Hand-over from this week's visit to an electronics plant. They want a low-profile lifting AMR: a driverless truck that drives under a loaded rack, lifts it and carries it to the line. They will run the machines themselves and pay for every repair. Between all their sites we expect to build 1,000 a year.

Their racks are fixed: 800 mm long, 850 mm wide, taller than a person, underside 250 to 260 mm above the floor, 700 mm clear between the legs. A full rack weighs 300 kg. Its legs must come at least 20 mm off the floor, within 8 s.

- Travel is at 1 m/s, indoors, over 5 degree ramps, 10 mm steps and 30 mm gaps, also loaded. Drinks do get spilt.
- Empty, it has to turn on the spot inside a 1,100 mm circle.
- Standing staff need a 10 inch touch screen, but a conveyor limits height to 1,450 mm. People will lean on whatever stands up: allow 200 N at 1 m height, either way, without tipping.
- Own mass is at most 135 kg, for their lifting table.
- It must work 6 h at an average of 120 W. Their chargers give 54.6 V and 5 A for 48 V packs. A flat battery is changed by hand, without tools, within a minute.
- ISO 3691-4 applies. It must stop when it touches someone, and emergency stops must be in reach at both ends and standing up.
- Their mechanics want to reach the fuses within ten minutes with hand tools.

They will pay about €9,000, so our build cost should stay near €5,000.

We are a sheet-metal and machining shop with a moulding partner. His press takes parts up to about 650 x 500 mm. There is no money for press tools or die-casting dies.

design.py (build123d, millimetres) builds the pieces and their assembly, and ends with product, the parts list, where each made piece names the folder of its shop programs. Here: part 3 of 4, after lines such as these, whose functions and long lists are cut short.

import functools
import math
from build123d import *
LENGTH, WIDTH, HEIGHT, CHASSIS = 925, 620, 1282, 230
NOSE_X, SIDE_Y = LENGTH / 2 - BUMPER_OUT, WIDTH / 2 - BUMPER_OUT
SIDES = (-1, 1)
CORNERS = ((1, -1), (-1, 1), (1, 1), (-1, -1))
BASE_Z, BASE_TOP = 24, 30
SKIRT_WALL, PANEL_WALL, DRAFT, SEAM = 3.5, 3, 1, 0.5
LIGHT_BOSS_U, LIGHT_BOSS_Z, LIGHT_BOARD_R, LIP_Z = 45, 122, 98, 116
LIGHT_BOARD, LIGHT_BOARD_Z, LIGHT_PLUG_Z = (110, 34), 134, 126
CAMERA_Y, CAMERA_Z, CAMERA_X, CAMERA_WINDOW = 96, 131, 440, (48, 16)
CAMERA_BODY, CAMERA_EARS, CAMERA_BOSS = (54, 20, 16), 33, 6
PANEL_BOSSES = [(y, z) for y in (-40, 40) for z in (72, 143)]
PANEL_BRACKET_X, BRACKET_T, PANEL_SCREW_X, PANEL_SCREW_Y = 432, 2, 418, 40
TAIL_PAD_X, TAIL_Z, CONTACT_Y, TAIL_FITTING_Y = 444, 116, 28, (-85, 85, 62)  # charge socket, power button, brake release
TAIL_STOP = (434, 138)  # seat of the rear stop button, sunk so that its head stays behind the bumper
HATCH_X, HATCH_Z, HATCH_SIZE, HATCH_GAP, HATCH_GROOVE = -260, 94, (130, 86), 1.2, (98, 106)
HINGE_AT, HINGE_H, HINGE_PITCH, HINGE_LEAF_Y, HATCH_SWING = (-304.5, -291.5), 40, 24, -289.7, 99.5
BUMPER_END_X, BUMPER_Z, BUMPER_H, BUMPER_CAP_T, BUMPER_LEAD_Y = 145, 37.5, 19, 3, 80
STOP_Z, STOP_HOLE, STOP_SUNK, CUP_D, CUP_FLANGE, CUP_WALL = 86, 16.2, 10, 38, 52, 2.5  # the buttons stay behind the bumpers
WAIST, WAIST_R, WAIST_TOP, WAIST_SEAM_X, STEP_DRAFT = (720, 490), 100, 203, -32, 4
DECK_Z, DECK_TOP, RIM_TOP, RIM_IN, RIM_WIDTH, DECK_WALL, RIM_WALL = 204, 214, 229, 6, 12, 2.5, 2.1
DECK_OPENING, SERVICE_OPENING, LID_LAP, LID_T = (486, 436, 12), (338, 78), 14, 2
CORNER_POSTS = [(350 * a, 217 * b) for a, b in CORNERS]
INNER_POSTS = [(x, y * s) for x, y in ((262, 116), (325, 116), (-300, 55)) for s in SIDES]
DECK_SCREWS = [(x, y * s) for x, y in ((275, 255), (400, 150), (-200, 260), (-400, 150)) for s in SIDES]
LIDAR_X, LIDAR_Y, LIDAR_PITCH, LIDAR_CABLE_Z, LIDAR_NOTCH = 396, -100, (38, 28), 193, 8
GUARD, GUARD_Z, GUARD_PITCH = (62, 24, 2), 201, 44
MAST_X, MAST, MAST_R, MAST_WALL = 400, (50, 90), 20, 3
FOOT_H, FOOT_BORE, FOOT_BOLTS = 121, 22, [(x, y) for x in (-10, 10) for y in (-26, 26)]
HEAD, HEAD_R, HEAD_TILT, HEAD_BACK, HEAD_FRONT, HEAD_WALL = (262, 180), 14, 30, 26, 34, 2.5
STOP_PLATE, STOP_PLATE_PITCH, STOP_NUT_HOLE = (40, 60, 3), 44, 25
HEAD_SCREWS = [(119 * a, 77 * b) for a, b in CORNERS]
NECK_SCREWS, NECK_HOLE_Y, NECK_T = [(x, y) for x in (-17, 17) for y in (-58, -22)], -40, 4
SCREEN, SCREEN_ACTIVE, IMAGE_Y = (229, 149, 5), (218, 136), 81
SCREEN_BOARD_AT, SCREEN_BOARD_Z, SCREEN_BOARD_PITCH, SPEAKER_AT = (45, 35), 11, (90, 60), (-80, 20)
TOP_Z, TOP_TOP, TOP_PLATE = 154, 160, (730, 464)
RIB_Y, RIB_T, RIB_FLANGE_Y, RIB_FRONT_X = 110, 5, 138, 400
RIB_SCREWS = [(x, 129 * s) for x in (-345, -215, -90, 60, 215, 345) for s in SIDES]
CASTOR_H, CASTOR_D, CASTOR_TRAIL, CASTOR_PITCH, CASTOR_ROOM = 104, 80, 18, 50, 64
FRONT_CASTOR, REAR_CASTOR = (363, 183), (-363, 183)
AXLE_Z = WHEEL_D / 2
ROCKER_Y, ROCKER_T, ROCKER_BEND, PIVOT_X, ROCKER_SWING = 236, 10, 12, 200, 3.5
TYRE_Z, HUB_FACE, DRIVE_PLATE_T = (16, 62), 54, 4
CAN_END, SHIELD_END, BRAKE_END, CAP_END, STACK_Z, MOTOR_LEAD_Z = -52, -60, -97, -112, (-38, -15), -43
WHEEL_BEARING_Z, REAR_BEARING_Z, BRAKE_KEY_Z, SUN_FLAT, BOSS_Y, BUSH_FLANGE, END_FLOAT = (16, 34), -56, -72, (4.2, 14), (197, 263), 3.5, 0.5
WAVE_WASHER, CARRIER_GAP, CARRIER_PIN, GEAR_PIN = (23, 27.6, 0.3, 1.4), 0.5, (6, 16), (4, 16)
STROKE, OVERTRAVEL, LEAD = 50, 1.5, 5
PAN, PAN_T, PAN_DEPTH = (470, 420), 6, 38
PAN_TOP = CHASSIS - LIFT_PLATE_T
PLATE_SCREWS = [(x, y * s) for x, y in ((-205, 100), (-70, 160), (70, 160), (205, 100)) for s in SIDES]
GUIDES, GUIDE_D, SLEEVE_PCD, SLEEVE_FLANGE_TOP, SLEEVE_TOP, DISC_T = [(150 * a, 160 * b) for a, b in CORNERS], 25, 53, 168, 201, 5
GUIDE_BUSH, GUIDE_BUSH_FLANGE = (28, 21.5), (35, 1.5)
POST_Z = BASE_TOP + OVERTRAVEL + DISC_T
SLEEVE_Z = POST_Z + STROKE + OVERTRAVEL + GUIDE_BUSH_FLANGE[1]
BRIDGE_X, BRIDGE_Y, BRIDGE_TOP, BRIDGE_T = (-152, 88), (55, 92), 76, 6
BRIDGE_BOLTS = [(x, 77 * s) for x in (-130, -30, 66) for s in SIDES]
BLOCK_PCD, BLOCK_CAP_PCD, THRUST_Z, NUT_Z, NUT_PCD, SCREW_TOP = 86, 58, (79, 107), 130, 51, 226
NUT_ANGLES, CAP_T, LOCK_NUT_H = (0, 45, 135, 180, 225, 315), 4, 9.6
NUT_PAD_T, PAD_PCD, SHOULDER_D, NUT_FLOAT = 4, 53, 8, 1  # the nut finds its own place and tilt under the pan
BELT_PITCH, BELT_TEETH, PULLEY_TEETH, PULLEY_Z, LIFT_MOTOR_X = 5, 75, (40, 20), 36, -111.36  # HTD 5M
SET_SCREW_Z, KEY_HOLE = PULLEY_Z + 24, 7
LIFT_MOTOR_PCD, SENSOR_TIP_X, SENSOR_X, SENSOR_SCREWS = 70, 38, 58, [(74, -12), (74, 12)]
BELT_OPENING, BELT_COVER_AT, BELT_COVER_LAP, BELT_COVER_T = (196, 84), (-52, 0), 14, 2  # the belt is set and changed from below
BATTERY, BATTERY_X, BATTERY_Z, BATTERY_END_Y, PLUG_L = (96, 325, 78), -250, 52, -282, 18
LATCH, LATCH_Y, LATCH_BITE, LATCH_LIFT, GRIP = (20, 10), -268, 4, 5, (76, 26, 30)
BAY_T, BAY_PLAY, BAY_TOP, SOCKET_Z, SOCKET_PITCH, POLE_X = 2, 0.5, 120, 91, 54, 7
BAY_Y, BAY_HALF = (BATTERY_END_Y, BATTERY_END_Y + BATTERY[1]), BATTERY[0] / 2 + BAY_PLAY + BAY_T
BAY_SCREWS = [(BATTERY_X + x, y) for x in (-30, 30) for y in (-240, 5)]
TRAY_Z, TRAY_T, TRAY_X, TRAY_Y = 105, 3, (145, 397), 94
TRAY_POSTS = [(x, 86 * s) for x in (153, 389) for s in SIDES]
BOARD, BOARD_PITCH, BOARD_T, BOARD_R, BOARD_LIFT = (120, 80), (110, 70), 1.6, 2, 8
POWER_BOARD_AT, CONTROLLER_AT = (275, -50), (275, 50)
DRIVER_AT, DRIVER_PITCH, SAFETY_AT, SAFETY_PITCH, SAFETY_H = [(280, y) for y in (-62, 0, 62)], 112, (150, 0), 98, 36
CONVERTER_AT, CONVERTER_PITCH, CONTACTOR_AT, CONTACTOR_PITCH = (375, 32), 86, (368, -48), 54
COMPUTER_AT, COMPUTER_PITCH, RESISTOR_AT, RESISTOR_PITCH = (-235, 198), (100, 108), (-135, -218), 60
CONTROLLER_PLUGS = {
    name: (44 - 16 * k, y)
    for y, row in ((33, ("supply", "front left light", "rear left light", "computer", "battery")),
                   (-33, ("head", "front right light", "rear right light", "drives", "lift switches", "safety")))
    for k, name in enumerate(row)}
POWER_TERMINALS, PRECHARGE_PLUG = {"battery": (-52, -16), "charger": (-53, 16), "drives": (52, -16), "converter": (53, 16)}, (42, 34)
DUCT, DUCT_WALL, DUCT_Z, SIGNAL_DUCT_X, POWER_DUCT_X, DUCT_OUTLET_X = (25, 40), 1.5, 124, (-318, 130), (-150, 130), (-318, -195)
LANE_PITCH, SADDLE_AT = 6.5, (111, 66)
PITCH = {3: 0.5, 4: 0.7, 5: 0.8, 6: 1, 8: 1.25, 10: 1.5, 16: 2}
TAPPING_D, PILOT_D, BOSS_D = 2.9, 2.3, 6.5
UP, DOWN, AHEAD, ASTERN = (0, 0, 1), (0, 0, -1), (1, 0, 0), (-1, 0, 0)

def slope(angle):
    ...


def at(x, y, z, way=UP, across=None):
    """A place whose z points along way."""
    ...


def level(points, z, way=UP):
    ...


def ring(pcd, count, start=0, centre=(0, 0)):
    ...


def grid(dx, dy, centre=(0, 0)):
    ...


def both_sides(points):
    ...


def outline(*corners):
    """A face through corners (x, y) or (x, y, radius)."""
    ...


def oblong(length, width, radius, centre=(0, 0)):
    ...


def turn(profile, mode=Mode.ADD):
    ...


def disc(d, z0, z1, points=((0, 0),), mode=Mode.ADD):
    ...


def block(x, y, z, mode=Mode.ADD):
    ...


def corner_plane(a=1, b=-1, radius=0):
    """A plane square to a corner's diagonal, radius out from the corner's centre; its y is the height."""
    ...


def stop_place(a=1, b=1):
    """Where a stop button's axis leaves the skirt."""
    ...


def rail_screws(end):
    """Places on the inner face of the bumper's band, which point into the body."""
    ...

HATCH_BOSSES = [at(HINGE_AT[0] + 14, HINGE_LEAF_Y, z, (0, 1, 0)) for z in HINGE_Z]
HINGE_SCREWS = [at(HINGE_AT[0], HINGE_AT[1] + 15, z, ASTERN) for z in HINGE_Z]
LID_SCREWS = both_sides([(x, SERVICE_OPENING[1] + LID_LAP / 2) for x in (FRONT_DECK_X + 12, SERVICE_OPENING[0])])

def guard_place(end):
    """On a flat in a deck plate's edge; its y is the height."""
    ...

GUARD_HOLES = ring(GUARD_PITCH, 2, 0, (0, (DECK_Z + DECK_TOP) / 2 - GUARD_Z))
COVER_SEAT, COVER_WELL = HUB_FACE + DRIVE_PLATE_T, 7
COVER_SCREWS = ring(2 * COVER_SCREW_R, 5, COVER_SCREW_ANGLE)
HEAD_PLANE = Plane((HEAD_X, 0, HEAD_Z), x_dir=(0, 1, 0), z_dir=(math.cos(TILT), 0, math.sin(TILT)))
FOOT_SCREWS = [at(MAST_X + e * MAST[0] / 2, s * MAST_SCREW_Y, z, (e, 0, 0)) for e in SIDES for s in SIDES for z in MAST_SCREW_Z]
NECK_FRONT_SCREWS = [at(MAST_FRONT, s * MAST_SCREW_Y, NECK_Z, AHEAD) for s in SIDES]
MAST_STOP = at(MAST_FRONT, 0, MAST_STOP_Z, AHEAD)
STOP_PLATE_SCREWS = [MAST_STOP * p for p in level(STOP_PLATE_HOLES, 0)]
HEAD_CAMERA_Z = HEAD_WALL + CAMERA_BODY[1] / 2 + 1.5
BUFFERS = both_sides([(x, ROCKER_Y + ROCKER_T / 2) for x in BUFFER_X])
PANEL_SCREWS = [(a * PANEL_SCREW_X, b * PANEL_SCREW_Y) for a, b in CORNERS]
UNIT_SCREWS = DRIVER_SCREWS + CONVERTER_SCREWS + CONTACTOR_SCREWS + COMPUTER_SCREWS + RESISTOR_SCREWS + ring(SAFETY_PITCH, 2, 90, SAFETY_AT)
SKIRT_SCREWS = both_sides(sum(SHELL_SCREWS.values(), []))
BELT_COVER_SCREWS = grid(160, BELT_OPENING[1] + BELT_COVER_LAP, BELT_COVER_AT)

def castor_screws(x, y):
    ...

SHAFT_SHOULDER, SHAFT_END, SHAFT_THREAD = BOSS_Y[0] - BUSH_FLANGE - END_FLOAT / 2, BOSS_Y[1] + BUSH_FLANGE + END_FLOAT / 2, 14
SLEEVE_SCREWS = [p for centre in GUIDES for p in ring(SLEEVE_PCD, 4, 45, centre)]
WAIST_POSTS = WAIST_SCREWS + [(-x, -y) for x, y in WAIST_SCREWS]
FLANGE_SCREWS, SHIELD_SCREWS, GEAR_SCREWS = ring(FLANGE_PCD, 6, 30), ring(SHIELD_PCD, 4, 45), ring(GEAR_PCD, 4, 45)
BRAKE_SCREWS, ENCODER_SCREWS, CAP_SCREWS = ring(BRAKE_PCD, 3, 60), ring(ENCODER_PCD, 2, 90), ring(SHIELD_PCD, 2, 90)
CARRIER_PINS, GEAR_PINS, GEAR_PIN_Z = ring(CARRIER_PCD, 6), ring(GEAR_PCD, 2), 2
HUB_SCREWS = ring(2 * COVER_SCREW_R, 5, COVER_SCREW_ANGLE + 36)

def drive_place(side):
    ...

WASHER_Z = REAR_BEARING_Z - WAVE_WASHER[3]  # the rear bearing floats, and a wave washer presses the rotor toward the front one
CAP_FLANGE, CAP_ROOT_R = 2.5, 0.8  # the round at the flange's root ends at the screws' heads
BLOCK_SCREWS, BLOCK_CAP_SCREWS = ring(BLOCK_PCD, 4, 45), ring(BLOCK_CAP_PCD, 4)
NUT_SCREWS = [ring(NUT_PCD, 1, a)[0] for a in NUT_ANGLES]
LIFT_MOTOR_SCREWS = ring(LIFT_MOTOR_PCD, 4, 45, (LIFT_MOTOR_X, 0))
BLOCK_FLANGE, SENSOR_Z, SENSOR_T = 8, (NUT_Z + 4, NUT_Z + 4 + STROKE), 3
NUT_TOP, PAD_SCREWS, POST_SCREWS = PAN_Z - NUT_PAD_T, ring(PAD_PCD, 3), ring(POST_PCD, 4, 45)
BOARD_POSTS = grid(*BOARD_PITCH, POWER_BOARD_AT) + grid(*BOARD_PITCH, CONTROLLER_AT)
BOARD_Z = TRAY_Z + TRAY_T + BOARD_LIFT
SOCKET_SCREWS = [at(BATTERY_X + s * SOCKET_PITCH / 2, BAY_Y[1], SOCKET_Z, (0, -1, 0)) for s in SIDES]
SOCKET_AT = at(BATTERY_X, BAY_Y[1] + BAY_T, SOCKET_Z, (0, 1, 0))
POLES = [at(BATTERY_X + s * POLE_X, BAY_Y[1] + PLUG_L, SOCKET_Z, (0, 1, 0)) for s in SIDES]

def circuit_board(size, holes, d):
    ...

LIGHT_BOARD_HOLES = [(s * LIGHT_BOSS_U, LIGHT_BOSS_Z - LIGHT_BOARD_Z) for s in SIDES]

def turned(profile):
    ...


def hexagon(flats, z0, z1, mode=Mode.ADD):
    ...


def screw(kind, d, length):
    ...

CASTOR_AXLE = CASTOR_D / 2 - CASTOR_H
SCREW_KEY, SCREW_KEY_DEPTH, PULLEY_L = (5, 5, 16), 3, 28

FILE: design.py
def make_screen_computer():
    with BuildPart() as board:
        add(circuit_board((100, 70), grid(*SCREEN_BOARD_PITCH), 3.2))
        block((-38, 38), (-30, 30), (BOARD_T, 9))
    return board.part


def slab(length, width, radius, height):
    with BuildPart() as part:
        extrude(oblong(length, width, radius), height)
    return part.part


def make_image_module():
    with BuildPart() as module:
        extrude(oblong(24, 8, 1), -8)
        disc(5.6, 0, 2)
    return module.part


def cable_duct(x, side, outlet=None):
    """On a rib's inner face, with slots above and below; its fingers are broken out at an outlet."""
    y, z = (side * (RIB_Y - DUCT[0]), side * RIB_Y), (DUCT_Z - DUCT[1] / 2, DUCT_Z + DUCT[1] / 2)
    inner = (y[0] + side * DUCT_WALL, y[1] - side * DUCT_WALL)
    with BuildPart() as duct:
        block(x, y, z)
        block(x, inner, (z[0] + DUCT_WALL, z[1] - DUCT_WALL), Mode.SUBTRACT)
        with Locations((sum(x) / 2, sum(y) / 2, DUCT_Z)), GridLocations(20, 0, (x[1] - x[0]) // 20, 1):
            Box(8, DUCT[0] - 8, DUCT[1], mode=Mode.SUBTRACT)
        if outlet:
            block(outlet, inner, (z[0], DUCT_Z), Mode.SUBTRACT)
    return duct.part


def make_signal_duct():
    return cable_duct(SIGNAL_DUCT_X, 1, DUCT_OUTLET_X)


def make_power_duct():
    return cable_duct(POWER_DUCT_X, -1)


def make_cable_saddle():
    with BuildPart() as saddle:
        extrude(Plane.YZ * (oblong(36, 34, 5, (0, 17)) - oblong(32, 30, 3, (0, 17))), 2.5, both=True)
        extrude(oblong(14, 36, 2), 2)
    return saddle.part


def cable_bush(bore, d, length):
    return turned([(bore, -length), (d, -length, 0.4), (d, 0), (d + 3, 0), (d + 3, 1.5), (bore, 1.5)])


def make_stop_button():
    return turned([(0, -20), (15, -20), (15, -10), (16, -10), (16, 0), (20, 0), (20, 4, 0.5), (13.2, 4), (13.2, -5), (0, -5)])


def make_push_button():  # drawn without its moving cap
    return turned([(0, -24), (14, -24), (14, -12), (16, -12), (16, 0), (19, 0), (19, 1.5, 0.5), (12, 1.5), (12, 1), (0, 1)])


def make_shoulder_screw():  # ISO 7379; its shoulder stands on z = 0
    length = PAN_T + NUT_PAD_T
    with BuildPart() as part:
        turn([(0, -11), (6, -11, 0.6), (6, -2.6), (4.58, -2.6), (4.58, 0), (SHOULDER_D, 0, 0.24), (SHOULDER_D, length - 2), (0.94 * SHOULDER_D, length - 2), (0.94 * SHOULDER_D, length),
              (13, length), (13, length + 5.5, 0.52), (0, length + 5.5)])
        hexagon(4, length + 2.2, length + 5.5, Mode.SUBTRACT)
    return part.part


def make_guide_bush():
    (d, length), (flange_d, flange_t) = GUIDE_BUSH, GUIDE_BUSH_FLANGE
    return turned([(GUIDE_D, flange_t), (flange_d, flange_t), (flange_d, 0), (d, 0), (d, flange_t - length, 0.5), (GUIDE_D, flange_t - length)])


def make_stop_mushroom():
    with BuildPart() as head:
        revolve(Plane.XZ * outline((0, -1), (6.5, -1), (6.5, 8), (15, 8, 1.5), (15, 19, 6), (0, 19)), Axis.Z)
    return head.part


# ---- Where the copies lie; the right side comes before the left ----
HOME, ENDS = [Location()], [Location(), Rot(0, 0, 180)]
DRIVES = [drive_place(s) for s in SIDES]
HEAD_AT = HEAD_PLANE.location
CASTORS = level(both_sides([FRONT_CASTOR, REAR_CASTOR]), CASTOR_H)
PULLEYS = [Rot(0, 0, -90), Location((LIFT_MOTOR_X, 0, 0), (0, 0, 90))]
LIGHTS = [corner_plane(a, b, LIGHT_BOARD_R - BOARD_T).location * Pos(0, LIGHT_BOARD_Z, 0) for a, b in CORNERS]
CUPS = [stop_place(1, 1)]
STOPS = [CUPS[0] * Pos(0, 0, -STOP_SUNK), at(-TAIL_STOP[0], -TAIL_STOP[1], TAIL_Z, ASTERN), MAST_STOP * Pos(0, 0, STOP_PLATE[2])]
GUARDS = [guard_place(1), guard_place(-1)]
NOSE_CAMERAS = [at(CAMERA_X - PANEL_WALL, s * CAMERA_Y, CAMERA_Z, AHEAD) for s in SIDES]
HEAD_CAMERA = HEAD_AT * at(0, HEAD_WALL + (HEAD_BACK - HEAD_CAMERA_Z) * slope(2) + 0.1 - HEAD[1] / 2, HEAD_CAMERA_Z, (0, -1, -slope(2)))
LIDARS = level([(e * LIDAR_X, e * LIDAR_Y) for e in (1, -1)], DECK_Z)
CONTACTS = [at(-TAIL_PAD_X, s * CONTACT_Y, TAIL_Z, ASTERN) for s in SIDES]
TAIL_FITTINGS = [at(-TAIL_PAD_X, y, TAIL_Z, ASTERN) for y in TAIL_FITTING_Y]
SENSORS = [at(SENSOR_TIP_X, 0, z, AHEAD) for z in SENSOR_Z]
DISCS = level(GUIDES, POST_Z - DISC_T) + [at(PIVOT_X, s * (SHAFT_END + DISC_T), AXLE_Z, (0, -s, 0)) for s in SIDES]
UNDER_BEZEL = HEAD_FRONT - HEAD_WALL


def on(frames, places):
    return [frame * place for frame in frames for place in places]


def raised(frames, z, way=UP):
    return on(frames, [at(0, 0, z, way)])


PLACES = {
    **dict.fromkeys(["Base plate", "Right rib", "Left rib", "Castor beam", "Top plate", "Right rocker", "Left rocker", "Lift bridge", "Bearing block", "Bearing cap", "Nut housing", "Lift pan", "Lift plate",
                     "Sensor bracket", "Battery bay", "Board tray", "Front shell", "Rear shell", "Right side shell", "Left side shell", "Nose panel", "Battery hatch", "Front deck plate", "Rear deck plate",
                     "Deck cover", "Mast", "Mast foot", "Neck bracket", "Ball nut", "Lock nut", "Lift belt", "Belt cover", "Battery", "Battery latch", "Signal duct", "Power duct",
                     "Nut pad", "Service lid", "Deck dam", "Hinge base", "Hinge leaf", "Ballast", "Mast collar"], HOME),
    **dict.fromkeys(["Shoulder cover", "Bumper", "Bumper rail", "Bumper switch", "Panel bracket", "Right light housing", "Left light housing", "Right light lens", "Left light lens"], ENDS),
    **dict.fromkeys(["Drive housing", "End shield", "Rotor shaft", "Rotor hub", "Brake cap", "Wheel hub", "Tyre", "Drive plate", "Wheel cover", "Motor stator", "Motor rotor", "Gear ring", "Gear carrier",
                     "Sun gear", "Brake", "Brake disc", "Brake key", "Encoder", "Encoder disc", "Shaft seal", "Wheel circlip", "Wheel spacer"], DRIVES),
    **dict.fromkeys(["Wheel bearing inner", "Wheel bearing outer"], on(DRIVES, [Pos(0, 0, z) for z in WHEEL_BEARING_Z])),
    **dict.fromkeys(["Front bearing inner", "Front bearing outer"], raised(DRIVES, -8)),
    **dict.fromkeys(["Rear bearing inner", "Rear bearing outer"], raised(DRIVES, REAR_BEARING_Z)),
    **dict.fromkeys(["Thrust bearing inner", "Thrust bearing outer"], [Pos(0, 0, THRUST_Z[0] + 14 * k) for k in (0, 1)]),
    **dict.fromkeys(["Castor plate", "Castor fork"], CASTORS),
    **dict.fromkeys(["Guide post", "Post flange", "Guide sleeve"], level(GUIDES, 0)),
    **dict.fromkeys(["Head back", "Head bezel"], [HEAD_AT]),
    **dict.fromkeys(["Stop button", "Stop mushroom"], STOPS),
    "Cross shaft": [at(PIVOT_X, 0, AXLE_Z, (0, 1, 0))],
    "Rocker boss": [at(PIVOT_X, s * BOSS_Y[0], AXLE_Z, (0, s, 0)) for s in SIDES],
    "Pivot bush": [at(PIVOT_X, s * y, AXLE_Z, (0, s * e, 0)) for s in SIDES for y, e in zip(BOSS_Y, (1, -1))],
    "Wave washer": raised(DRIVES, WASHER_Z),
    "Gear pin": on(DRIVES, level(GEAR_PINS, GEAR_PIN_Z)),
    "Carrier pin": on(DRIVES, level(CARRIER_PINS, COVER_SEAT + 1 - CARRIER_PIN[1])),
    "Bumper cap": on(ENDS, [at(BUMPER_END_X, s * SIDE_Y, BUMPER_Z, ASTERN, (0, s, 0)) for s in SIDES]),
    "Stop cup": CUPS,
    "Stop plate": [MAST_STOP],
    "Lidar guard": GUARDS,
    "Rubber buffer": level(BUFFERS, BASE_TOP),
    "Castor wheels": on(CASTORS, [at(-CASTOR_TRAIL, 0, CASTOR_AXLE, (0, 1, 0))]),
    "Stop disc": DISCS,
    "Guide bush": [at(x, y, z, way) for x, y in GUIDES for z, way in ((SLEEVE_Z, DOWN), (SLEEVE_TOP, UP))],
    "Ball screw": PULLEYS[:1],
    "Screw pulley": PULLEYS[:1],
    "Motor pulley": PULLEYS[1:],
    "Lift motor shaft": PULLEYS[1:],
    "Lift motor": [Pos(LIFT_MOTOR_X, 0, 0)],

    "Pulley key": [p * Pos(r - 7.5, 0, 0) for p, r in zip(PULLEYS, (7.5, 7))],
    "Pulley set screw": [p * at(0, r + 6, SET_SCREW_Z, (0, 1, 0)) for p, r in zip(PULLEYS, (7.5, 7))],
    "Lift switch": SENSORS,
    "Switch nut": [at(x, 0, z, AHEAD) for x in (SENSOR_X - 3, SENSOR_X + SENSOR_T) for z in SENSOR_Z],
    "Deck mat": [Pos(0, 0, CHASSIS)],
    "Deck post": level(CORNER_POSTS + INNER_POSTS, TOP_TOP),
    "Tail panel": ENDS[1:],
    "Light board": LIGHTS,
    "Power board": level([POWER_BOARD_AT], BOARD_Z),
    "Controller board": level([CONTROLLER_AT], BOARD_Z),
    "Charge contact": CONTACTS,
    "Contact washer": raised(CONTACTS, -PANEL_WALL, DOWN),
    "Contact nut": raised(CONTACTS, -PANEL_WALL - 1.6, DOWN),
    "Charge socket": TAIL_FITTINGS[:1],
    "Power button": TAIL_FITTINGS[1:2],
    "Release button": TAIL_FITTINGS[2:],
    "Panel nut": raised(STOPS + TAIL_FITTINGS, -PANEL_WALL, DOWN),
    "Battery socket": [SOCKET_AT],
    "Socket pole": POLES,
    "Safety controller": level([SAFETY_AT], BASE_TOP),
    "Servo drive": level(DRIVER_AT, BASE_TOP),
    "Converter": level([CONVERTER_AT], BASE_TOP),
    "Contactor": level([CONTACTOR_AT], BASE_TOP),
    "Computer": level([COMPUTER_AT], BASE_TOP),
    "Brake resistor": level([RESISTOR_AT], BASE_TOP),
    "Lidar": LIDARS,
    "Stereo camera": NOSE_CAMERAS + [HEAD_CAMERA],
    "Screen": [HEAD_AT * Pos(0, 0, UNDER_BEZEL - SCREEN[2])],
    "Image module": [HEAD_AT * Pos(0, IMAGE_Y, UNDER_BEZEL)],
    "Screen computer": [HEAD_AT * Pos(*SCREEN_BOARD_AT, SCREEN_BOARD_Z)],
    "Speaker": [HEAD_AT * Pos(*SPEAKER_AT, HEAD_WALL)],
    "Antenna": on([HEAD_AT], level([(-70, 72), (-70, -40), (70, -40)], HEAD_WALL)),
    "Cable saddle": level(both_sides([SADDLE_AT]), BASE_TOP),
    "Motor grommet": on(DRIVES, [at(49, 0, MOTOR_LEAD_Z, AHEAD)]),
    "Neck grommet": [HEAD_AT * Pos(0, NECK_HOLE_Y, HEAD_WALL)],
    "Bay standoff": level(BAY_SCREWS, BASE_TOP),
    "Tray standoff": level(TRAY_POSTS, BASE_TOP),
    "Board standoff": level(BOARD_POSTS, TRAY_Z + TRAY_T),
    "Waist standoff": level(WAIST_POSTS, TOP_TOP),
    "Gear screw": on(DRIVES, level(GEAR_SCREWS, -8, DOWN)),
    "Brake screw": on(DRIVES, level(BRAKE_SCREWS, BRAKE_END, DOWN)),
    "Encoder screw": on(DRIVES, level(ENCODER_SCREWS, BRAKE_END - 2, DOWN)),
    "Shield screw": on(DRIVES, level(SHIELD_SCREWS, SHIELD_END, DOWN)),
    "Brake cap screw": on(DRIVES, level(CAP_SCREWS, SHIELD_END - CAP_FLANGE, DOWN)),
    "Flange screw": on(DRIVES, level(FLANGE_SCREWS, -8, DOWN)),
    "Drive plate screw": on(DRIVES, level(HUB_SCREWS, COVER_SEAT)),
    "Wheel cover screw": on(DRIVES, level(COVER_SCREWS, COVER_SEAT + 2.5)),
    "Disc screw": raised(DISCS, 0, DOWN),
    "Castor screw": on(CASTORS, level(castor_screws(0, 0), -4, DOWN)),
    "Rib screw": level(RIB_SCREWS, TOP_TOP),
    "Bridge screw": level(BRIDGE_BOLTS, BASE_TOP + BRIDGE_T),
    "Belt cover screw": level(BELT_COVER_SCREWS, BASE_Z - BELT_COVER_T, DOWN),
    "Block screw": level(BLOCK_SCREWS, BRIDGE_TOP + BLOCK_FLANGE),
    "Cap screw": level(BLOCK_CAP_SCREWS, THRUST_Z[1] + CAP_T),
    "Nut screw": level(NUT_SCREWS, NUT_Z - 10, DOWN),
    "Lift motor screw": level(LIFT_MOTOR_SCREWS, BRIDGE_TOP - BRIDGE_T, DOWN),
    "Sensor bracket screw": level(SENSOR_SCREWS, BRIDGE_TOP + SENSOR_T),
    "Sleeve screw": level(SLEEVE_SCREWS, SLEEVE_FLANGE_TOP),
    "Pan screw": level(PAD_SCREWS, NUT_TOP),
    "Post screw": on(level(GUIDES, 0), level(POST_SCREWS, PAN_TOP)),
    "Lift plate screw": level(PLATE_SCREWS, CHASSIS),
    "Unit screw": level(UNIT_SCREWS, BASE_TOP + 3),
    "Bay screw": level(BAY_SCREWS, BATTERY_Z),
    "Socket screw": SOCKET_SCREWS,
    "Tray screw": level(TRAY_POSTS, TRAY_Z + TRAY_T),
    "Board screw": level(BOARD_POSTS, BOARD_Z + BOARD_T),
    "Shell screw": level(SKIRT_SCREWS, BASE_TOP + SKIRT_WALL),
    "Panel bracket screw": level(PANEL_SCREWS, BASE_TOP + BRACKET_T),
    "Panel screw": on(ENDS, [at(PANEL_BRACKET_X - BRACKET_T, y, z, ASTERN) for y, z in PANEL_BOSSES]),
    "Camera screw": on(NOSE_CAMERAS, level(ring(2 * CAMERA_EARS, 2), -CAMERA_BOSS - 3, DOWN)),
    "Light board screw": on(LIGHTS, level(LIGHT_BOARD_HOLES, 0, DOWN)),
    "Waist screw": level(WAIST_POSTS, WAIST_TOP),
    "Lidar screw": on(LIDARS, level(grid(*LIDAR_PITCH), -19, DOWN)),
    "Deck bolt": level(CORNER_POSTS + INNER_POSTS, DECK_TOP),
    "Deck post screw": level(CORNER_POSTS + INNER_POSTS, TOP_Z, DOWN),
    "Lid screw": level(LID_SCREWS, DECK_TOP + LID_T),
    "Guard screw": on(GUARDS, level(GUARD_HOLES, GUARD[2])),
    "Rail screw": rail_screws(1) + rail_screws(-1),
    "Hinge screw": HINGE_SCREWS,
    "Hatch screw": raised(HATCH_BOSSES, 2),
    "Stop plate screw": raised(STOP_PLATE_SCREWS, STOP_PLATE[2]),
    "Foot bolt": level([(MAST_X + x, y) for x, y in FOOT_BOLTS], DECK_Z, DOWN),
    "Deck cover screw": level(DECK_SCREWS, DECK_TOP + DECK_WALL),
    "Mast screw": FOOT_SCREWS + NECK_FRONT_SCREWS,
    "Neck screw": on([HEAD_AT], level(NECK_SCREWS, HEAD_WALL)),
    "Screen computer screw": on([HEAD_AT], level(grid(*SCREEN_BOARD_PITCH, SCREEN_BOARD_AT), SCREEN_BOARD_Z + BOARD_T)),
    "Head screw": on([HEAD_AT], level(HEAD_SCREWS, HEAD_BACK - 8.5, DOWN)),
}
SCREWS = {
    "Gear screw": ("ISO4762", 4, 25), "Brake screw": ("ISO4762", 4, 45), "Encoder screw": ("ISO4762", 3, 6), "Shield screw": ("ISO4762", 3, 16), "Flange screw": ("ISO4762", 5, 16),
    "Drive plate screw": ("ISO7380", 5, 12), "Wheel cover screw": ("ISO4762", 3, 12), "Disc screw": ("ISO10642", 6, 16), "Castor screw": ("ISO4762", 6, 12),
    "Rib screw": ("ISO4762", 5, 12), "Bridge screw": ("ISO4762", 6, 12), "Belt cover screw": ("ISO7380", 4, 8), "Block screw": ("ISO4762", 6, 16), "Cap screw": ("ISO10642", 4, 12), "Nut screw": ("ISO4762", 6, 20),
    "Lift motor screw": ("ISO4762", 5, 16), "Sensor bracket screw": ("ISO7380", 4, 10), "Sleeve screw": ("ISO4762", 5, 14), "Post screw": ("ISO4762", 6, 14), "Brake cap screw": ("ISO4762", 3, 8),
    "Lift plate screw": ("ISO10642", 6, 16), "Unit screw": ("ISO7380", 4, 8), "Bay screw": ("ISO7380", 4, 8), "Socket screw": ("ISO7380", 4, 10), "Tray screw": ("ISO7380", 4, 8),
    "Board screw": ("ISO7380", 3, 6), "Shell screw": ("ISO7380", 4, 10), "Panel bracket screw": ("ISO7380", 4, 8), "Waist screw": ("ISO7380", 4, 10), "Lidar screw": ("ISO4762", 3, 25),
    "Deck bolt": ("ISO10642", 6, 20), "Foot bolt": ("ISO10642", 8, 25), "Deck cover screw": ("ISO7380", 3, 8), "Mast screw": ("ISO7380", 4, 10), "Neck screw": ("ISO7380", 4, 8),
    "Panel screw": ("TAPPING", TAPPING_D, 9.5), "Camera screw": ("TAPPING", TAPPING_D, 9.5), "Light board screw": ("TAPPING", TAPPING_D, 9.5), "Screen computer screw": ("TAPPING", TAPPING_D, 9.5),
    "Head screw": ("TAPPING", TAPPING_D, 9.5), "Hatch screw": ("TAPPING", TAPPING_D, 9.5), "Hinge screw": ("ISO10642", 3, 6), "Deck post screw": ("ISO10642", 6, 16), "Lid screw": ("ISO7380", 3, 8),
    "Guard screw": ("ISO7380", 3, 8), "Rail screw": ("ISO7380", 4, 8), "Stop plate screw": ("ISO7380", 4, 10),
}


def placed(name, piece=None):
    piece = screw(*SCREWS[name]) if piece is None else piece
    return [place * piece for place in PLACES[name]]


def every(*names):
    return [f"{name}-{k + 1}" for name in names for k in range(len(PLACES[name]))]


def share(k, count, *names):
    """The copies that belong to the k-th of count like assemblies."""
    return [copy for name in names for copy in every(name)[k * len(PLACES[name]) // count:(k + 1) * len(PLACES[name]) // count]]


def place_of(copy):
    name, _, number = copy.rpartition("-")
    return PLACES[name][int(number) - 1]


def point(place, x=0, y=0, z=0):
    return [round(v, 3) for v in (place * Pos(x, y, z)).position]


def pointing(place, sign=1):
    return [round(sign * v, 5) for v in Plane(place).z_dir]


# ---- Pieces ----
SILVER, DARK, FRAME_PAINT = "#c3c5ce plastic", "#4b4f5a plastic", "#2c2e33 paint"
MADE = [
    ("mild steel S235", FRAME_PAINT, ["Right rib", "Left rib", "Castor beam", "Top plate", "Right rocker", "Left rocker", "Rocker boss", "Lift bridge", "Lift pan", "Ballast"]),
    ("mild steel S235", "#9a9da6 paint", ["Base plate"]),
    ("structural steel S355", FRAME_PAINT, ["Cross shaft"]),
    ("mild steel S235", "zinc steel", ["Drive plate", "Bearing cap", "Stop disc", "Sensor bracket", "Panel bracket", "Neck bracket", "Battery bay", "Belt cover", "Service lid"]),
    ("steel C45", "bright steel", ["Rotor shaft", "Post flange"]),
    ("hardened shaft steel", "bright steel", ["Guide post"]),
    ("aluminium 5052-H32", "#24262b paint", ["Lidar guard", "Stop plate"]),
    ("aluminium 6061-T6", "aluminium", ["Drive housing", "End shield", "Rotor hub", "Wheel hub", "Bearing block", "Nut housing", "Guide sleeve", "Deck post", "Wheel spacer"]),
    ("aluminium 6061-T6", "#24262b paint", ["Lift plate", "Front deck plate", "Rear deck plate"]),
    ("aluminium 6063-T6", "#565c66 paint", ["Mast"]),
    ("aluminium 6063-T6", "aluminium", ["Mast foot", "Bumper rail"]),
    ("aluminium 5052-H32", "aluminium", ["Board tray"]),
    ("brass C360", "nickel", ["Charge contact"]),
    ("ABS", SILVER, ["Front shell", "Rear shell", "Right side shell", "Left side shell", "Battery hatch", "Deck cover", "Wheel cover"]),
    ("ABS", "#787b86 plastic", ["Shoulder cover"]),
    ("ABS", DARK, ["Nose panel", "Tail panel", "Right light housing", "Left light housing", "Head back", "Head bezel", "Brake cap", "Stop cup"]),
    ("PC", "#9fe0ff plastic", ["Right light lens", "Left light lens"]),
    ("rubber", "black rubber", ["Tyre", "Bumper", "Bumper cap", "Deck mat", "Nut pad", "Mast collar"]),
    ("FR4", "green", ["Light board", "Power board", "Controller board"]),
]


def bought(name, material, finish, grams, *threads, **more):
    return {"bought": name, "material": material, "finish": finish, "grams": grams, **({"threads": sum(threads, [])} if threads else {}), **more}


def thread(d, z0, z1, points=((0, 0),), male=False, pitch=None):
    return [{"male": male, "d": d, "pitch": pitch or PITCH[d], "from": [x, y, z0], "to": [x, y, z1]} for x, y in points]


def spacer(d, height, stud, grams):
    return bought(f"male-female hexagon standoff M{d} x {height} + {stud}, brass", "brass", "brass", grams, thread(d, 0, -stud, male=True), thread(d, height, height - min(height - 1.5, 10)))


def set_screw_thread(bore, hub):
    return [{"male": False, "d": 4, "pitch": PITCH[4], "from": [0, bore / 2, SET_SCREW_Z], "to": [0, hub / 2, SET_SCREW_Z]}]


MOTOR, GEARS = "frameless torque motor 85 x 23, bore 51, 2.4 N m, 6.7 N m peak, 48 V, Hall sensors", "planetary gearbox 62 mm, 9:1, 25 N m, 50 N m peak, flange output with six pin holes"
BRAKE, ENCODER = "spring-applied holding brake with encoder mount, 4 N m, 24 V 13 W, bore 10", "magnetic kit encoder 32 mm, bore 8, 4096 steps, 5 V"
CASTOR, BALL_SCREW = "twin-wheel swivel castor, top plate 64 x 64, 80 mm polyurethane, 200 kg", "ball screw and nut 25 x 5, thread 119 long, 16.9 kN"
LIFT_MOTOR, STOP = "brushless servo motor 48 V 100 W 3000 rpm with 15:1 planetary gearbox, brake and encoder, 60 flange", "latching emergency stop switch for a 16 mm hole, mushroom 30, 2 NC, 24 V 3 A"
PACK = "lithium-ion battery pack 48 V 15 Ah, 13 cells in series, with grip, sprung latch, BMS protection with CAN, thermistor and fuse"
SOCKET, HINGE = "keyed blind-mate battery socket, 2 poles 40 A and 3 signal pins", "torque hinge 40 long, 0.3 N m"
BOUGHT = {
    "Motor stator": bought(MOTOR, "laminated silicon steel", "copper", 464),
    "Motor rotor": bought(MOTOR, "steel ring with neodymium magnets", "nickel", 191),
    "Gear ring": bought(GEARS, "steel", "blackened steel", 460, thread(4, 10, 20, GEAR_SCREWS)),
    "Gear carrier": bought(GEARS, "steel", "steel", 400),
    "Sun gear": bought(GEARS, "steel", "steel", 18),
    "Brake": bought(BRAKE, "steel", "zinc steel", 760, thread(3, BRAKE_END, BRAKE_END + 7, ENCODER_SCREWS)),
    "Brake disc": bought(BRAKE, "steel hub, aluminium disc with linings", "black linings", 53),
    "Encoder": bought(ENCODER, "PA6", "black plastic", 12),
    "Encoder disc": bought(ENCODER, "steel", "nickel", 14),
    "Brake key": bought("round-ended key 3 x 3 x 10 to DIN 6885", "steel C45", "steel", 0.7),
    "Pulley key": bought("round-ended key 5 x 5 x 16 to DIN 6885", "steel C45", "steel", 2.9),
    "Gear pin": bought("hardened dowel pin 4 m6 x 16, steel, ISO 8734", "hardened steel", "bright steel", 1.6),
    "Carrier pin": bought("hardened dowel pin 6 m6 x 16, steel, ISO 8734", "hardened steel", "bright steel", 3.5),
    "Wave washer": bought("wave spring washer for bearing 6001, 27.6 x 23 x 0.3, 40 N", "spring steel", "blackened steel", 0.4),
    "Pan screw": bought("shoulder screw 8 x 10, M6, ISO 7379, 12.9", "steel", "blackened steel", 12, thread(6, -2.6, -11, male=True)),
    "Shaft seal": bought("radial lip seal 10 x 22 x 7, NBR", "rubber NBR", "black rubber", 4),
    "Wheel circlip": bought("shaft circlip DIN 471 75 x 2.5", "spring steel", "blackened steel", 22, flexible=True),
    "Wheel bearing inner": bought("sealed ball bearing 6815-2RS, 75 x 95 x 10", "bearing steel", "steel", 55),
    "Wheel bearing outer": bought("sealed ball bearing 6815-2RS, 75 x 95 x 10", "bearing steel", "steel", 95),
    **dict.fromkeys(["Front bearing inner", "Front bearing outer"], {"bought": "BEARING 6002"}),
    **dict.fromkeys(["Rear bearing inner", "Rear bearing outer"], {"bought": "BEARING 6001"}),
    "Thrust bearing inner": bought("angular contact ball bearing 7204, 20 x 47 x 14", "bearing steel", "steel", 35),
    "Thrust bearing outer": bought("angular contact ball bearing 7204, 20 x 47 x 14", "bearing steel", "steel", 75),
    "Pivot bush": bought("oiled bronze bush with flange, 25 x 32 x 20", "sintered bronze", "bronze", 50),
    "Guide bush": bought("flanged composite bush 25 x 28 x 21.5, flange 35", "steel with bronze and PTFE", "bronze", 25),
    "Rubber buffer": bought("rubber buffer 25 x 20, stud M6 x 6", "rubber", "black rubber", 20, thread(6, 0, -6, male=True)),
    "Castor plate": bought(CASTOR, "zinc steel", "zinc steel", 230),
    "Castor fork": bought(CASTOR, "zinc steel", "zinc steel", 340),
    "Castor wheels": bought(CASTOR, "steel hubs with polyurethane treads", "black rubber", 400),
    "Ball screw": bought(BALL_SCREW, "bearing steel", "bright steel", 600, thread(20, PULLEY_Z + PULLEY_L, THRUST_Z[0], male=True, pitch=1)),
    "Ball nut": bought(BALL_SCREW, "bearing steel", "grey steel", 368),
    "Lock nut": bought("self-locking bearing nut GUK, M20 x 1", "steel", "zinc steel", 30, thread(20, THRUST_Z[0] - LOCK_NUT_H, THRUST_Z[0], pitch=1)),
    "Lift motor": bought(LIFT_MOTOR, "aluminium", "black paint", 1750, thread(5, BRIDGE_TOP, BRIDGE_TOP + 11, ring(LIFT_MOTOR_PCD, 4, 45))),
    "Lift motor shaft": bought(LIFT_MOTOR, "steel", "bright steel", 70),
    "Screw pulley": bought("flanged HTD 5M pulley, 40 teeth, 25 wide, keyed bore 15", "aluminium 6061", "aluminium", 247, set_screw_thread(15, 40)),
    "Motor pulley": bought("flanged HTD 5M pulley, 20 teeth, 25 wide, keyed bore 14", "aluminium 6061", "aluminium", 52, set_screw_thread(14, 26)),
    "Pulley set screw": {"bought": "ISO4026 M4x6"},
    "Lift belt": bought(f"pair of timing belts HTD 5M, each 9 wide, endless, {BELT_PITCH * BELT_TEETH} long", "rubber", "black rubber", 23, flexible=True),
    "Lift switch": bought("inductive proximity switch M8 x 1, 24 V, PNP, 2 mm on all metals", "brass", "nickel", 12, thread(8, 0, 36, male=True, pitch=1)),
    "Switch nut": bought("panel nut M8 x 1, 13 across flats", "brass", "nickel", 2, thread(8, 0, 3, pitch=1)),
    "Battery": bought(PACK, "ABS", "black plastic", 4590),
    "Battery latch": bought(PACK, "PA6", "red plastic", 10),
    "Battery socket": bought(SOCKET, "PA6", "black plastic", 25, thread(4, 0, 8, ring(SOCKET_PITCH, 2))),
    "Socket pole": bought(SOCKET, "brass", "brass", 4),
    "Hinge base": bought(HINGE, "zinc", "black paint", 22),
    "Hinge leaf": bought(HINGE, "zinc", "black paint", 12),
    "Servo drive": bought("servo drive 48 V, 15 A, 30 A peak, CANopen, with two-channel safe torque off, 24 V logic supply and braking chopper", "aluminium", "black paint", 280),
    "Safety controller": bought("programmable safety controller 24 V, PL d, CANopen, with two-channel and 8k2 edge inputs and fused safe outputs", "PC", "yellow plastic", 220),
    "Converter": bought("DC-DC converter 48 V to 24 V, 6 A, with remote on-off", "aluminium", "aluminium", 260),
    "Contactor": bought("DC contactor 50 A with mirror contact, coil 24 V 4 W", "PA6", "black plastic", 130),
    "Computer": bought("fanless navigation computer 24 V 25 W", "aluminium", "black paint", 650),
    "Brake resistor": bought("braking resistor 10 ohm 50 W, aluminium housing", "aluminium", "gold", 45),
    "Lidar": bought("2D lidar 360 degrees, 25 m, 5 V 2 W", "PC", "black plastic", 90),
    "Stereo camera": bought("stereo depth camera, USB 5 V 2 W", "aluminium", "black plastic", 35),
    "Screen": bought("touch screen 10.1 inch, 1280 x 800", "glass", "black glass", 330),
    "Image module": bought("camera module, USB 5 V", "PC", "black plastic", 4),
    "Screen computer": bought("Android circuit board (PCB module) 24 V 10 W with Wi-Fi, 4G and long-range radio", "FR4", "green", 75),
    "Speaker": bought("speaker 50 mm, 8 ohm, 1 W", "steel", "black plastic", 20),
    "Antenna": bought("adhesive antenna 60 x 12", "FR4", "black plastic", 2),
    "Stop button": bought(STOP, "PA6", "black plastic", 10, thread(16, 0, -10, male=True, pitch=1)),
    "Stop mushroom": bought(STOP, "PA6", "red plastic", 6),
    "Power button": bought("latching flat steel push button for a 16 mm hole, 24 V 3 A", "stainless steel", "stainless steel", 14, thread(16, 0, -12, male=True, pitch=1)),
    "Release button": bought("latching flat steel push button for a 16 mm hole, 2 changeover contacts, 24 V 3 A", "stainless steel", "stainless steel", 14, thread(16, 0, -12, male=True, pitch=1)),
    "Charge socket": bought("circular socket GX16, 2 poles 7 A", "zinc", "nickel", 12, thread(16, 0, -12, male=True, pitch=1)),
    "Panel nut": bought("panel nut M16 x 1, 19 across flats", "brass", "nickel", 3, thread(16, 0, 3, pitch=1)),
    "Contact washer": bought("wide washer 6.4 x 18 x 1.6, brass", "brass", "brass", 3),
    "Contact nut": {"bought": "ISO4032 M6"},
    "Bumper switch": bought("ribbon switch 8 x 4 for safety edges, normally open, with 8k2 end resistor", "rubber", "black rubber", 40),
    "Deck dam": bought("self-adhesive EPDM foam strip 8 x 4, 2.1 m", "rubber", "black rubber", 12, flexible=True),
    "Signal duct": bought("self-adhesive slotted cable duct 25 x 40 with lid, 448 long", "PVC", "grey plastic", 104),
    "Power duct": bought("self-adhesive slotted cable duct 25 x 40 with lid, 280 long", "PVC", "grey plastic", 65),
    "Cable saddle": bought("self-adhesive wire saddle 32 x 30", "PA6", "white plastic", 3),
    "Motor grommet": bought("cable grommet with one flange, bore 6, for an 8 mm hole", "rubber", "black rubber", 0.3),
    "Neck grommet": bought("cable grommet with one flange, bore 16, for a 20 mm hole", "rubber", "black rubber", 1.2),
    "Bay standoff": spacer(4, 20, 6, 7), "Tray standoff": spacer(4, TRAY_Z - BASE_TOP, 6, 26), "Board standoff": spacer(3, BOARD_LIFT, 6, 1.7), "Waist standoff": spacer(4, 40, 6, 14),
    **{name: {"bought": f"TAPPING {d}x{length}" if kind == "TAPPING" else f"{kind} M{d}x{length}"} for name, (kind, d, length) in SCREWS.items()},
}
for name in ("Mast screw", "Wheel cover screw"):
    BOUGHT[name]["finish"] = "blackened steel"

# ---- Bodies, joints and joins ----
HANDS = ("right", "left")
CASTOR_NAMES = ("front right", "front left", "rear right", "rear left")
STOP_NAMES = ("front stop", "rear stop", "mast stop")


def links():
    bodies = {"chassis": ["Base plate-1"]}
    for k, hand in enumerate(HANDS):
        bodies[f"{hand} rocker"] = [f"{hand.title()} rocker-1", *share(k, 4, "Castor plate", "Castor screw"), *share(
            k, 2, "Rocker boss", "Pivot bush", "Drive housing", "End shield", "Brake cap", "Motor stator", "Gear ring", "Brake", "Encoder", "Shaft seal", "Motor grommet", "Wheel circlip", "Wheel bearing inner",
            "Front bearing outer", "Rear bearing outer", "Gear screw", "Brake screw", "Encoder screw", "Shield screw", "Flange screw", "Brake cap screw", "Wheel spacer", "Wave washer", "Gear pin")]
        bodies[f"{hand} wheel"] = share(k, 2, "Wheel hub", "Tyre", "Drive plate", "Wheel cover", "Gear carrier", "Carrier pin", "Wheel bearing outer", "Drive plate screw", "Wheel cover screw")
        bodies[f"{hand} rotor"] = share(k, 2, "Rotor shaft", "Rotor hub", "Motor rotor", "Sun gear", "Brake disc", "Brake key", "Encoder disc", "Front bearing inner", "Rear bearing inner")
    for k, name in enumerate(CASTOR_NAMES):
        bodies[f"{name} swivel"], bodies[f"{name} castor"] = share(k, 4, "Castor fork"), share(k, 4, "Castor wheels")
    bodies["lift"] = every("Lift pan", "Lift plate", "Deck mat", "Nut housing", "Nut pad", "Ball nut", "Guide post", "Post flange", "Nut screw", "Pan screw", "Post screw", "Lift plate screw")
    bodies["lift"] += every("Stop disc")[:4] + every("Disc screw")[:4]
    bodies["lift screw"] = every("Ball screw", "Screw pulley", "Lock nut", "Thrust bearing inner") + share(0, 2, "Pulley key", "Pulley set screw")
    bodies["lift motor"] = every("Lift motor shaft", "Motor pulley") + share(1, 2, "Pulley key", "Pulley set screw")
    bodies["battery"], bodies["battery latch"], bodies["hatch"] = every("Battery"), every("Battery latch"), every("Battery hatch", "Hinge leaf", "Hatch screw")
    return bodies | {name: share(k, 3, "Stop mushroom") for k, name in enumerate(STOP_NAMES)}


def joint(name, kind, base, origin, axis, **more):
    return {"name": name, "type": kind, "on": base, "moves": name, "at": list(origin), "axis": list(axis), **more}


def axes():
    joints = []
    for hand, s, drive in zip(HANDS, SIDES, DRIVES):
        joints += [joint(f"{hand} rocker", "hinge", "chassis", (PIVOT_X, s * sum(BOSS_Y) / 2, AXLE_Z), (0, 1, 0), range=[-ROCKER_SWING, ROCKER_SWING], holds_by="load"),
                   joint(f"{hand} wheel", "hinge", f"{hand} rocker", point(drive, z=sum(TYRE_Z) / 2), (0, 1, 0)),
                   joint(f"{hand} rotor", "hinge", f"{hand} rocker", point(drive, z=STACK_Z[1]), (0, 1, 0))]
    for name, base, castor in zip(CASTOR_NAMES, ("right rocker", "left rocker", "chassis", "chassis"), CASTORS):
        joints += [joint(f"{name} swivel", "hinge", base, point(castor, z=-13), UP), joint(f"{name} castor", "hinge", f"{name} swivel", point(castor, -CASTOR_TRAIL, 0, CASTOR_AXLE), (0, 1, 0))]
    return joints + [
        joint("lift", "slide", "chassis", (0, 0, NUT_Z), UP, range=[-OVERTRAVEL, STROKE + OVERTRAVEL]),
        joint("lift screw", "hinge", "chassis", (0, 0, THRUST_Z[0]), UP),
        joint("lift motor", "hinge", "chassis", (LIFT_MOTOR_X, 0, BRIDGE_TOP), UP),
        joint("hatch", "hinge", "chassis", (*HINGE_AT, HATCH_Z), DOWN, range=[0, HATCH_SWING], holds_by=every("Hinge leaf", "Hinge base")),
        joint("battery", "slide", "chassis", (BATTERY_X, sum(BAY_Y) / 2, SOCKET_Z), (0, -1, 0), range=[0, BATTERY[1] + 40], comes_out=True, after={"hatch": HATCH_SWING, "battery latch": LATCH_LIFT},
              holds_by=every("Battery latch", "Battery bay")),
        joint("battery latch", "slide", "battery", (BATTERY_X, LATCH_Y + LATCH[1] / 2, BATTERY_Z + 12), UP, range=[0, LATCH_LIFT]),
        *[joint(name, "slide", "chassis", point(place), pointing(place, -1), range=[0, 4]) for name, place in zip(STOP_NAMES, STOPS)]]


def paired(how, first, second):
    """Joins each copy of first to the copy of second that it belongs to."""
    first, second = (every(n) if isinstance(n, str) else n for n in (first, second))
    return [[copy, second[k * len(second) // len(first)], how] for k, copy in enumerate(first)]


HOUSINGS, LENSES = every("Right light housing", "Left light housing"), every("Right light lens", "Left light lens")
JOINS = [
    *paired("weld", every("Right rib", "Left rib"), "Base plate"),  # MIG fillets, stitched along both sides
    *[[a, b, "weld"] for a in every("Castor beam", "Cross shaft") for b in every("Right rib", "Left rib")],
    *paired("weld", "Rocker boss", every("Right rocker", "Left rocker")),
    *paired("weld", "Ballast", "Castor beam"),
    *[j for a, b in (("Pivot bush", "Rocker boss"), ("Guide bush", "Guide sleeve"), ("Rotor hub", "Rotor shaft"), ("Shaft seal", "Drive housing"), ("Motor grommet", "Drive housing"), ("Neck grommet", "Head back"),
                     ("Wheel bearing outer", "Wheel hub"), ("Front bearing inner", "Rotor shaft"), ("Gear pin", "Gear ring"), ("Carrier pin", "Gear carrier"), ("Post flange", "Guide post"),
                     ("Rear bearing inner", "Rotor shaft"), ("Thrust bearing outer", "Bearing block"), ("Thrust bearing inner", "Ball screw")) for j in paired("press", a, b)],
    *paired("overmould", "Tyre", "Wheel hub"),
    *[j for a, b in (("Motor stator", "Drive housing"), ("Motor rotor", "Rotor hub"), ("Encoder disc", "Rotor shaft"), ("Deck mat", "Lift plate"), ("Deck dam", "Deck cover"), ("Mast collar", "Deck cover"), ("Bumper switch", "Bumper rail"), ("Screen", "Head bezel"),
                     ("Image module", "Head bezel"), ("Speaker", "Head back"), ("Antenna", "Head back"), (["Stereo camera-3"], "Head back"), (LENSES, HOUSINGS),
                     ("Signal duct", "Left rib"), ("Power duct", "Right rib"), ("Cable saddle", "Base plate"), ("Front bearing outer", "Drive housing"),
                     (HOUSINGS, 2 * every("Front shell", "Rear shell")), ("Stop cup", "Front shell"), ("Bumper", "Bumper rail"), ("Bumper cap", "Bumper")) for j in paired("glue", a, b)],
]


# ---- Order of assembly ----
def put(copies, way=UP, travel=60):
    return [{"put": list(copies), "from": list(way), "travel": travel}]


def each(copies, way=UP, travel=60):
    return [step for copy in copies for step in put([copy], way, travel)]


def driven(copies, travel=None):
    """Screws, nuts and standoffs go in along their own axes."""
    ways = {}
    for copy in copies:
        ways.setdefault(tuple(pointing(place_of(copy))), []).append(copy)
    return [step for way, group in ways.items() for step in put(group, way, travel or SCREWS[group[0].rpartition("-")[0]][2] + 3)]


def bench(name, steps, way=UP, travel=60):
    """What is built aside, and then put on as one."""
    return [{"group": name, "steps": [{"put": steps[0]["put"]} if "put" in steps[0] else steps[0], *steps[1:]]}] + put(["@" + name], way, travel)


def rocker_steps(k):
    hand, out, back = HANDS[k], (0, SIDES[k], 0), (0, -SIDES[k], 0)
    own = lambda *names: share(k, 2, *names)
    rotor = (put(own("Rotor shaft")) + put(own("Rotor hub"), back, 100) + put(own("Motor rotor"), back, 100) + put(own("Front bearing inner", "Front bearing outer"), out, 40)
             + put(own("Rear bearing inner", "Rear bearing outer"), back, 65))
    shield = put(own("End shield")) + put(own("Wave washer"), out, 15)
    gears = put(own("Gear ring", "Gear carrier", "Sun gear")) + put(own("Carrier pin"), out, 20) + put(own("Gear pin"), back, 20)
    drive = (put(own("Drive housing")) + put(own("Shaft seal"), back, 70) + bench(f"{hand} gears", gears, out, 50)
             + driven(own("Gear screw"), 70) + put(own("Motor grommet"), AHEAD, 20) + put(own("Motor stator"), back, 50) + bench(f"{hand} rotor set", rotor, back, 90) + bench(f"{hand} shield", shield, back, 70)
             + driven(own("Shield screw")) + put(own("Brake key"), AHEAD, 50) + put(own("Brake", "Brake disc"), back, 55) + driven(own("Brake screw")) + put(own("Encoder", "Encoder disc"), back, 15)
             + driven(own("Encoder screw")) + put(own("Brake cap"), back, 55) + driven(own("Brake cap screw")))
    first, second = zip(own("Wheel bearing inner"), own("Wheel bearing outer"))
    wheel = put(own("Wheel hub")) + [{"put": own("Tyre"), "in_place": "poured"}]  # the tyre is pressed and cured on its hub
    wheel += put(first, back, 30) + put(own("Wheel spacer"), out, 40) + put(second, out, 30)
    rocker = (put([f"{hand.title()} rocker-1"]) + put(own("Rocker boss"), back, 60) + put(own("Pivot bush")[:1], back, 25) + put(own("Pivot bush")[1:], out, 25) + bench(f"{hand} drive", drive, back, 70)
              + driven(own("Flange screw")) + bench(f"{hand} hub", wheel, out, 50) + put(own("Wheel circlip"), out, 20) + put(own("Drive plate"), out, 15) + driven(own("Drive plate screw"))
              + put(own("Wheel cover"), out, 15) + driven(own("Wheel cover screw")))
    return bench(f"{hand} side", rocker, out, 200) + put([f"Stop disc-{5 + k}"], out, 30) + driven([f"Disc screw-{5 + k}"])


def lift_steps():
    spindle = put(every("Ball screw", "Ball nut")) + put(every("Nut housing"), UP, 110) + driven(every("Nut screw"))
    thrust = (put(every("Bearing block")) + [s for k in (0, 1) for s in put(share(k, 2, "Thrust bearing inner", "Thrust bearing outer"), UP, 35)] + put(every("Bearing cap")) + driven(every("Cap screw"))
              + bench("spindle", spindle, UP, 85) + put(every("Lock nut"), DOWN, 50) + put(["Pulley key-1"], (0, -1, 0), 50))
    motor = put(every("Lift motor", "Lift motor shaft")) + put(["Pulley key-2"], (0, 1, 0), 40)
    switches = (put(every("Sensor bracket")) + put(every("Lift switch"), AHEAD, 30) + put(every("Switch nut")[:2], ASTERN, 25) + put(every("Switch nut")[2:], AHEAD, 25))
    drive = (put(every("Lift bridge")) + bench("thrust block", thrust, UP, 50) + driven(every("Block screw"), 140) + bench("gearmotor", motor, UP, 50) + driven(every("Lift motor screw"))
             + put(every("Screw pulley", "Motor pulley"), DOWN, 40) + driven(every("Pulley set screw"), 110) + [{"put": every("Lift belt"), "in_place": "wound"}]  # the belt goes on with the small pulley
             + bench("switches", switches, AHEAD, 60) + driven(every("Sensor bracket screw")))
    return bench("lift drive", drive, UP, 140) + driven(every("Bridge screw")) + put(every("Belt cover"), DOWN, 20) + driven(every("Belt cover screw"))


def electric_steps():
    bay = put(every("Battery bay")) + put(every("Battery socket", "Socket pole"), (0, 1, 0), 30) + driven(every("Socket screw"), 340)
    tray = put(every("Board tray")) + driven(every("Board standoff"), 10) + put(every("Power board", "Controller board")) + driven(every("Board screw"))
    return (put(every("Servo drive", "Converter", "Contactor", "Computer", "Brake resistor", "Safety controller"), UP, 140) + driven(every("Unit screw"), 130) + driven(every("Bay standoff", "Tray standoff"), 10)
            + put(every("Cable saddle"), UP, 140) + bench("bay", bay, (0, -1, 0), 400) + driven(every("Bay screw")) + put(every("Signal duct", "Power duct"), UP, 70)
            + bench("tray", tray, UP, 80) + driven(every("Tray screw")))


def battery_steps():
    hatch = put(every("Battery hatch")) + put(every("Hinge base", "Hinge leaf"), (0, 1, 0), 20) + driven(every("Hatch screw"))
    return put(every("Battery", "Battery latch"), (0, -1, 0), BATTERY[1] + 40) + bench("hatch set", hatch, (0, -1, 0), 40) + driven(every("Hinge screw"))


def top_steps():
    top = put(every("Top plate")) + put(every("Deck post")) + driven(every("Deck post screw"))
    for k in range(len(GUIDES)):
        bushes = share(k, 4, "Guide bush")
        top += bench(f"sleeve {k + 1}", put(share(k, 4, "Guide sleeve")) + put(bushes[:1], DOWN, 25) + put(bushes[1:], UP, 25), UP, 80)
    top += driven(every("Sleeve screw"))
    for k in range(len(GUIDES)):
        top += bench(f"post {k + 1}", put(share(k, 4, "Guide post")) + put(share(k, 4, "Post flange"), UP, 30), UP, 175)
    top += put(every("Stop disc")[:4], DOWN, 20) + driven(every("Disc screw")[:4]) + driven(every("Waist standoff"), 10)
    return bench("top", top, UP, 210) + driven(every("Rib screw"))


def stop_steps(k, carrier):
    """A stop button is screwed into its cup or plate on the bench."""
    return put([carrier]) + put(share(k, 3, "Stop button", "Stop mushroom"), pointing(STOPS[k]), 35) + driven([f"Panel nut-{k + 1}"], 30)

def skin_steps():
    nose = put(every("Nose panel")) + put(every("Stereo camera")[:2], ASTERN, 30) + driven(every("Camera screw"))
    tail = (put(every("Tail panel")) + put(every("Charge contact", "Charge socket", "Power button", "Release button") + share(1, 3, "Stop button", "Stop mushroom"), ASTERN, 35) + driven(every("Contact washer"), 35)
            + driven(every("Contact nut") + ["Panel nut-2"] + every("Panel nut")[3:], 35))
    cups = [bench(f"cup {k + 1}", stop_steps(k, cup), pointing(CUPS[k], -1), 30) for k, cup in enumerate(every("Stop cup"))]
    from_above = lambda copy, aside: {"put": [copy], "path": [[12 * v for v in pointing(place_of(copy))], [aside, 0, 8], [0, 0, 200]]}
    front_rail = put(["Bumper rail-1"], AHEAD, 330) + driven(share(0, 2, "Rail screw"))
    rear_screws = share(1, 2, "Rail screw")
    rear_rail = put(["Bumper rail-2"], ASTERN, 330) + [from_above(copy, aside) for copy, aside in zip(rear_screws, (0, 0, -22, 0))] + driven(rear_screws[4:])
    steps = (bench("front", put(every("Front shell")) + cups[0] + front_rail, AHEAD, 400) + put(every("Rear shell"), ASTERN, 230)
             + put(every("Right side shell"), (0, -1, 0), 70) + put(every("Left side shell"), (0, 1, 0), 70) + driven(every("Shell screw")) + rear_rail)
    for k, (panel, way) in enumerate(((nose, ASTERN), (tail, AHEAD))):
        steps += bench(("nose", "tail")[k], panel + put(share(k, 2, "Panel bracket"), way, 30) + driven(share(k, 2, "Panel screw")), UP, 140)
        steps += each(share(k, 2, "Bumper switch", "Bumper"), [-v for v in way], 330) + put(share(k, 2, "Bumper cap"), way, 15)
    steps += driven(every("Panel bracket screw"))
    for k, light in enumerate(LIGHTS):
        inward = pointing(light, -1)
        steps += bench(f"light {k + 1}", put([HOUSINGS[k]]) + put([LENSES[k]], inward, 60) + put(share(k, 4, "Light board"), inward, 30) + driven(share(k, 4, "Light board screw")), UP, 50)
    return steps + each(every("Shoulder cover"), UP, 90) + driven(every("Waist screw"))


def deck_steps():
    lidar = lambda k: (put(share(k, 2, "Lidar"), DOWN, 30) + driven(share(k, 2, "Lidar screw")) + put(share(k, 2, "Lidar guard"), pointing(GUARDS[k]), 15) + driven(share(k, 2, "Guard screw")))
    front = put(every("Front deck plate")) + put(every("Mast foot")) + driven(every("Foot bolt")) + lidar(0)
    deck = put(every("Deck cover")) + bench("front deck", front, DOWN, 140) + bench("rear deck", put(every("Rear deck plate")) + lidar(1), DOWN, 40) + driven(every("Deck cover screw")) + put(every("Deck dam"), UP, 20) + put(every("Mast collar"), UP, 120)
    return put(every("Nut pad")) + put(every("Lift pan")) + driven(every("Post screw")) + driven(every("Pan screw"), 25) + bench("deck", deck, UP, 70) + driven(every("Deck bolt"))


def closing_steps():
    """The leads of mast and lidars are plugged in through the service opening before it is shut."""
    return put(every("Service lid"), UP, 30) + driven(every("Lid screw")) + put(every("Lift plate"), UP, 120) + driven(every("Lift plate screw")) + put(every("Deck mat"), UP, 120)


def mast_steps():
    out, back = pointing(HEAD_AT), pointing(HEAD_AT, -1)
    mast = (put(every("Mast")) + put(every("Neck bracket"), UP, 200) + driven(every("Mast screw")[8:]) + bench("mast button", stop_steps(2, "Stop plate-1"), AHEAD, 30)
            + driven(every("Stop plate screw")))
    camera = [{"put": ["Stereo camera-3"], "path": [[-5 * v for v in pointing(HEAD_CAMERA)], [40 * v for v in out]]}]
    head = put(every("Head back")) + camera + put(every("Speaker", "Antenna", "Screen computer"), out, 35) + driven(every("Screen computer screw"))
    bezel = put(every("Head bezel")) + put(every("Screen", "Image module"), back, 25)
    return (bench("mast", mast, UP, 130) + driven(every("Mast screw")[:8]) + bench("head", head, out, 30) + driven(every("Neck screw")) + put(every("Neck grommet"), out, 35) + bench("bezel", bezel, out, 30) + driven(every("Head screw"), 30))


def order():
    ribs = put(every("Cross shaft")) + put(every("Right rib"), (0, -1, 0), 180) + put(every("Left rib"), (0, 1, 0), 180)
    frame = [{"put": every("Base plate")}] + bench("ribs", ribs, UP, 20) + each(every("Castor beam", "Ballast"), ASTERN, 130) + driven(every("Rubber buffer"), 10)
    castors = [s for k in range(len(CASTORS)) for s in put(share(k, 4, "Castor plate", "Castor fork", "Castor wheels"), DOWN, 100)] + driven(every("Castor screw"), 90)
    return frame + rocker_steps(0) + rocker_steps(1) + castors + lift_steps() + electric_steps() + battery_steps() + top_steps() + skin_steps() + deck_steps() + mast_steps() + closing_steps()


# ---- Harness ----
# A cable of several cores is drawn as one, without its plugs, lugs and ties
# The leads of mast and lidars have in-line plugs inside the waist, and slack enough to unplug them before the deck comes off.
def cable(d, finish, *corners, first="chassis"):
    """A cable that runs straight between corners and bends round them; it starts on the body first."""
    corners = [Vector(c) for c in corners]
    ways = [(b - a).normalized() for a, b in zip(corners, corners[1:])]
    runs = [(b - a).length for a, b in zip(corners, corners[1:])]
    needs = [0, *[d * max(1, 4 * slope(a.get_angle(b) / 2)) for a, b in zip(ways, ways[1:])], 0]
    through = [(corners[0], ways[0])]
    for k in range(1, len(corners) - 1):
        reach = needs[k] * min(1, *[0.96 * runs[j] / (needs[j] + needs[j + 1]) for j in (k - 1, k)])
        through += [(corners[k] - ways[k - 1] * reach, ways[k - 1]), (corners[k] + ways[k] * reach, ways[k])]
    through.append((corners[-1], ways[-1]))
    return {"d": d, "finish": finish, "through": [[first if k == 0 else "chassis", [round(v, 2) for v in p], [round(v, 4) for v in way]] for k, (p, way) in enumerate(through)]}


def twin(*corners):
    """A red and a black lead side by side."""
    return [cable(1.5, finish, *[Vector(c) + Vector(s, s, s) * 0.6 for c in corners]) for s, finish in zip(SIDES, ("red rubber", "black rubber"))]


def plug(name, z):
    """The last two corners of a cable that comes down into a plug of the controller."""
    x, y = (a + b for a, b in zip(CONTROLLER_AT, CONTROLLER_PLUGS[name]))
    return [(x, y, z), (x, y, BOARD_Z + BOARD_T + 7)]


def terminal(name, run, aside=0):
    """The last two corners of a cable that enters a terminal of the power board."""
    x, y = (a + b for a, b in zip(POWER_BOARD_AT, POWER_TERMINALS[name]))
    way = math.copysign(1, POWER_TERMINALS[name][0])
    return [(x + way * run, y + aside, BOARD_Z + 7), (x + way * 6, y + aside, BOARD_Z + 7)]


def down_to(x, y, z, height):
    """The last two corners of a cable that comes down from a height to a terminal."""
    return [(x, y, height), (x, y, z)]


def guarded(k, height):
    """The last two corners of a cable that comes down to the k-th terminal of the safety controller."""
    return down_to(SAFETY_AT[0] + 12 + 10 * (k % 2), 35 - 10 * (k // 2), BASE_TOP + SAFETY_H, height)


def port(k, y=RIB_Y - 6, z=DUCT_Z):
    """The last three corners of a cable that comes down to the computer."""
    x = COMPUTER_AT[0] - 50 + 15 * k
    return [(x, y, z), (x, y, 60), (x, COMPUTER_AT[1] - 50, 60)]


def lane(k, side=1):
    """The y and z of the k-th place in a duct."""
    return side * (RIB_Y - DUCT[0] / 2 + LANE_PITCH * (k % 3 - 1)), DUCT_Z + LANE_PITCH * (k // 3 - 2)
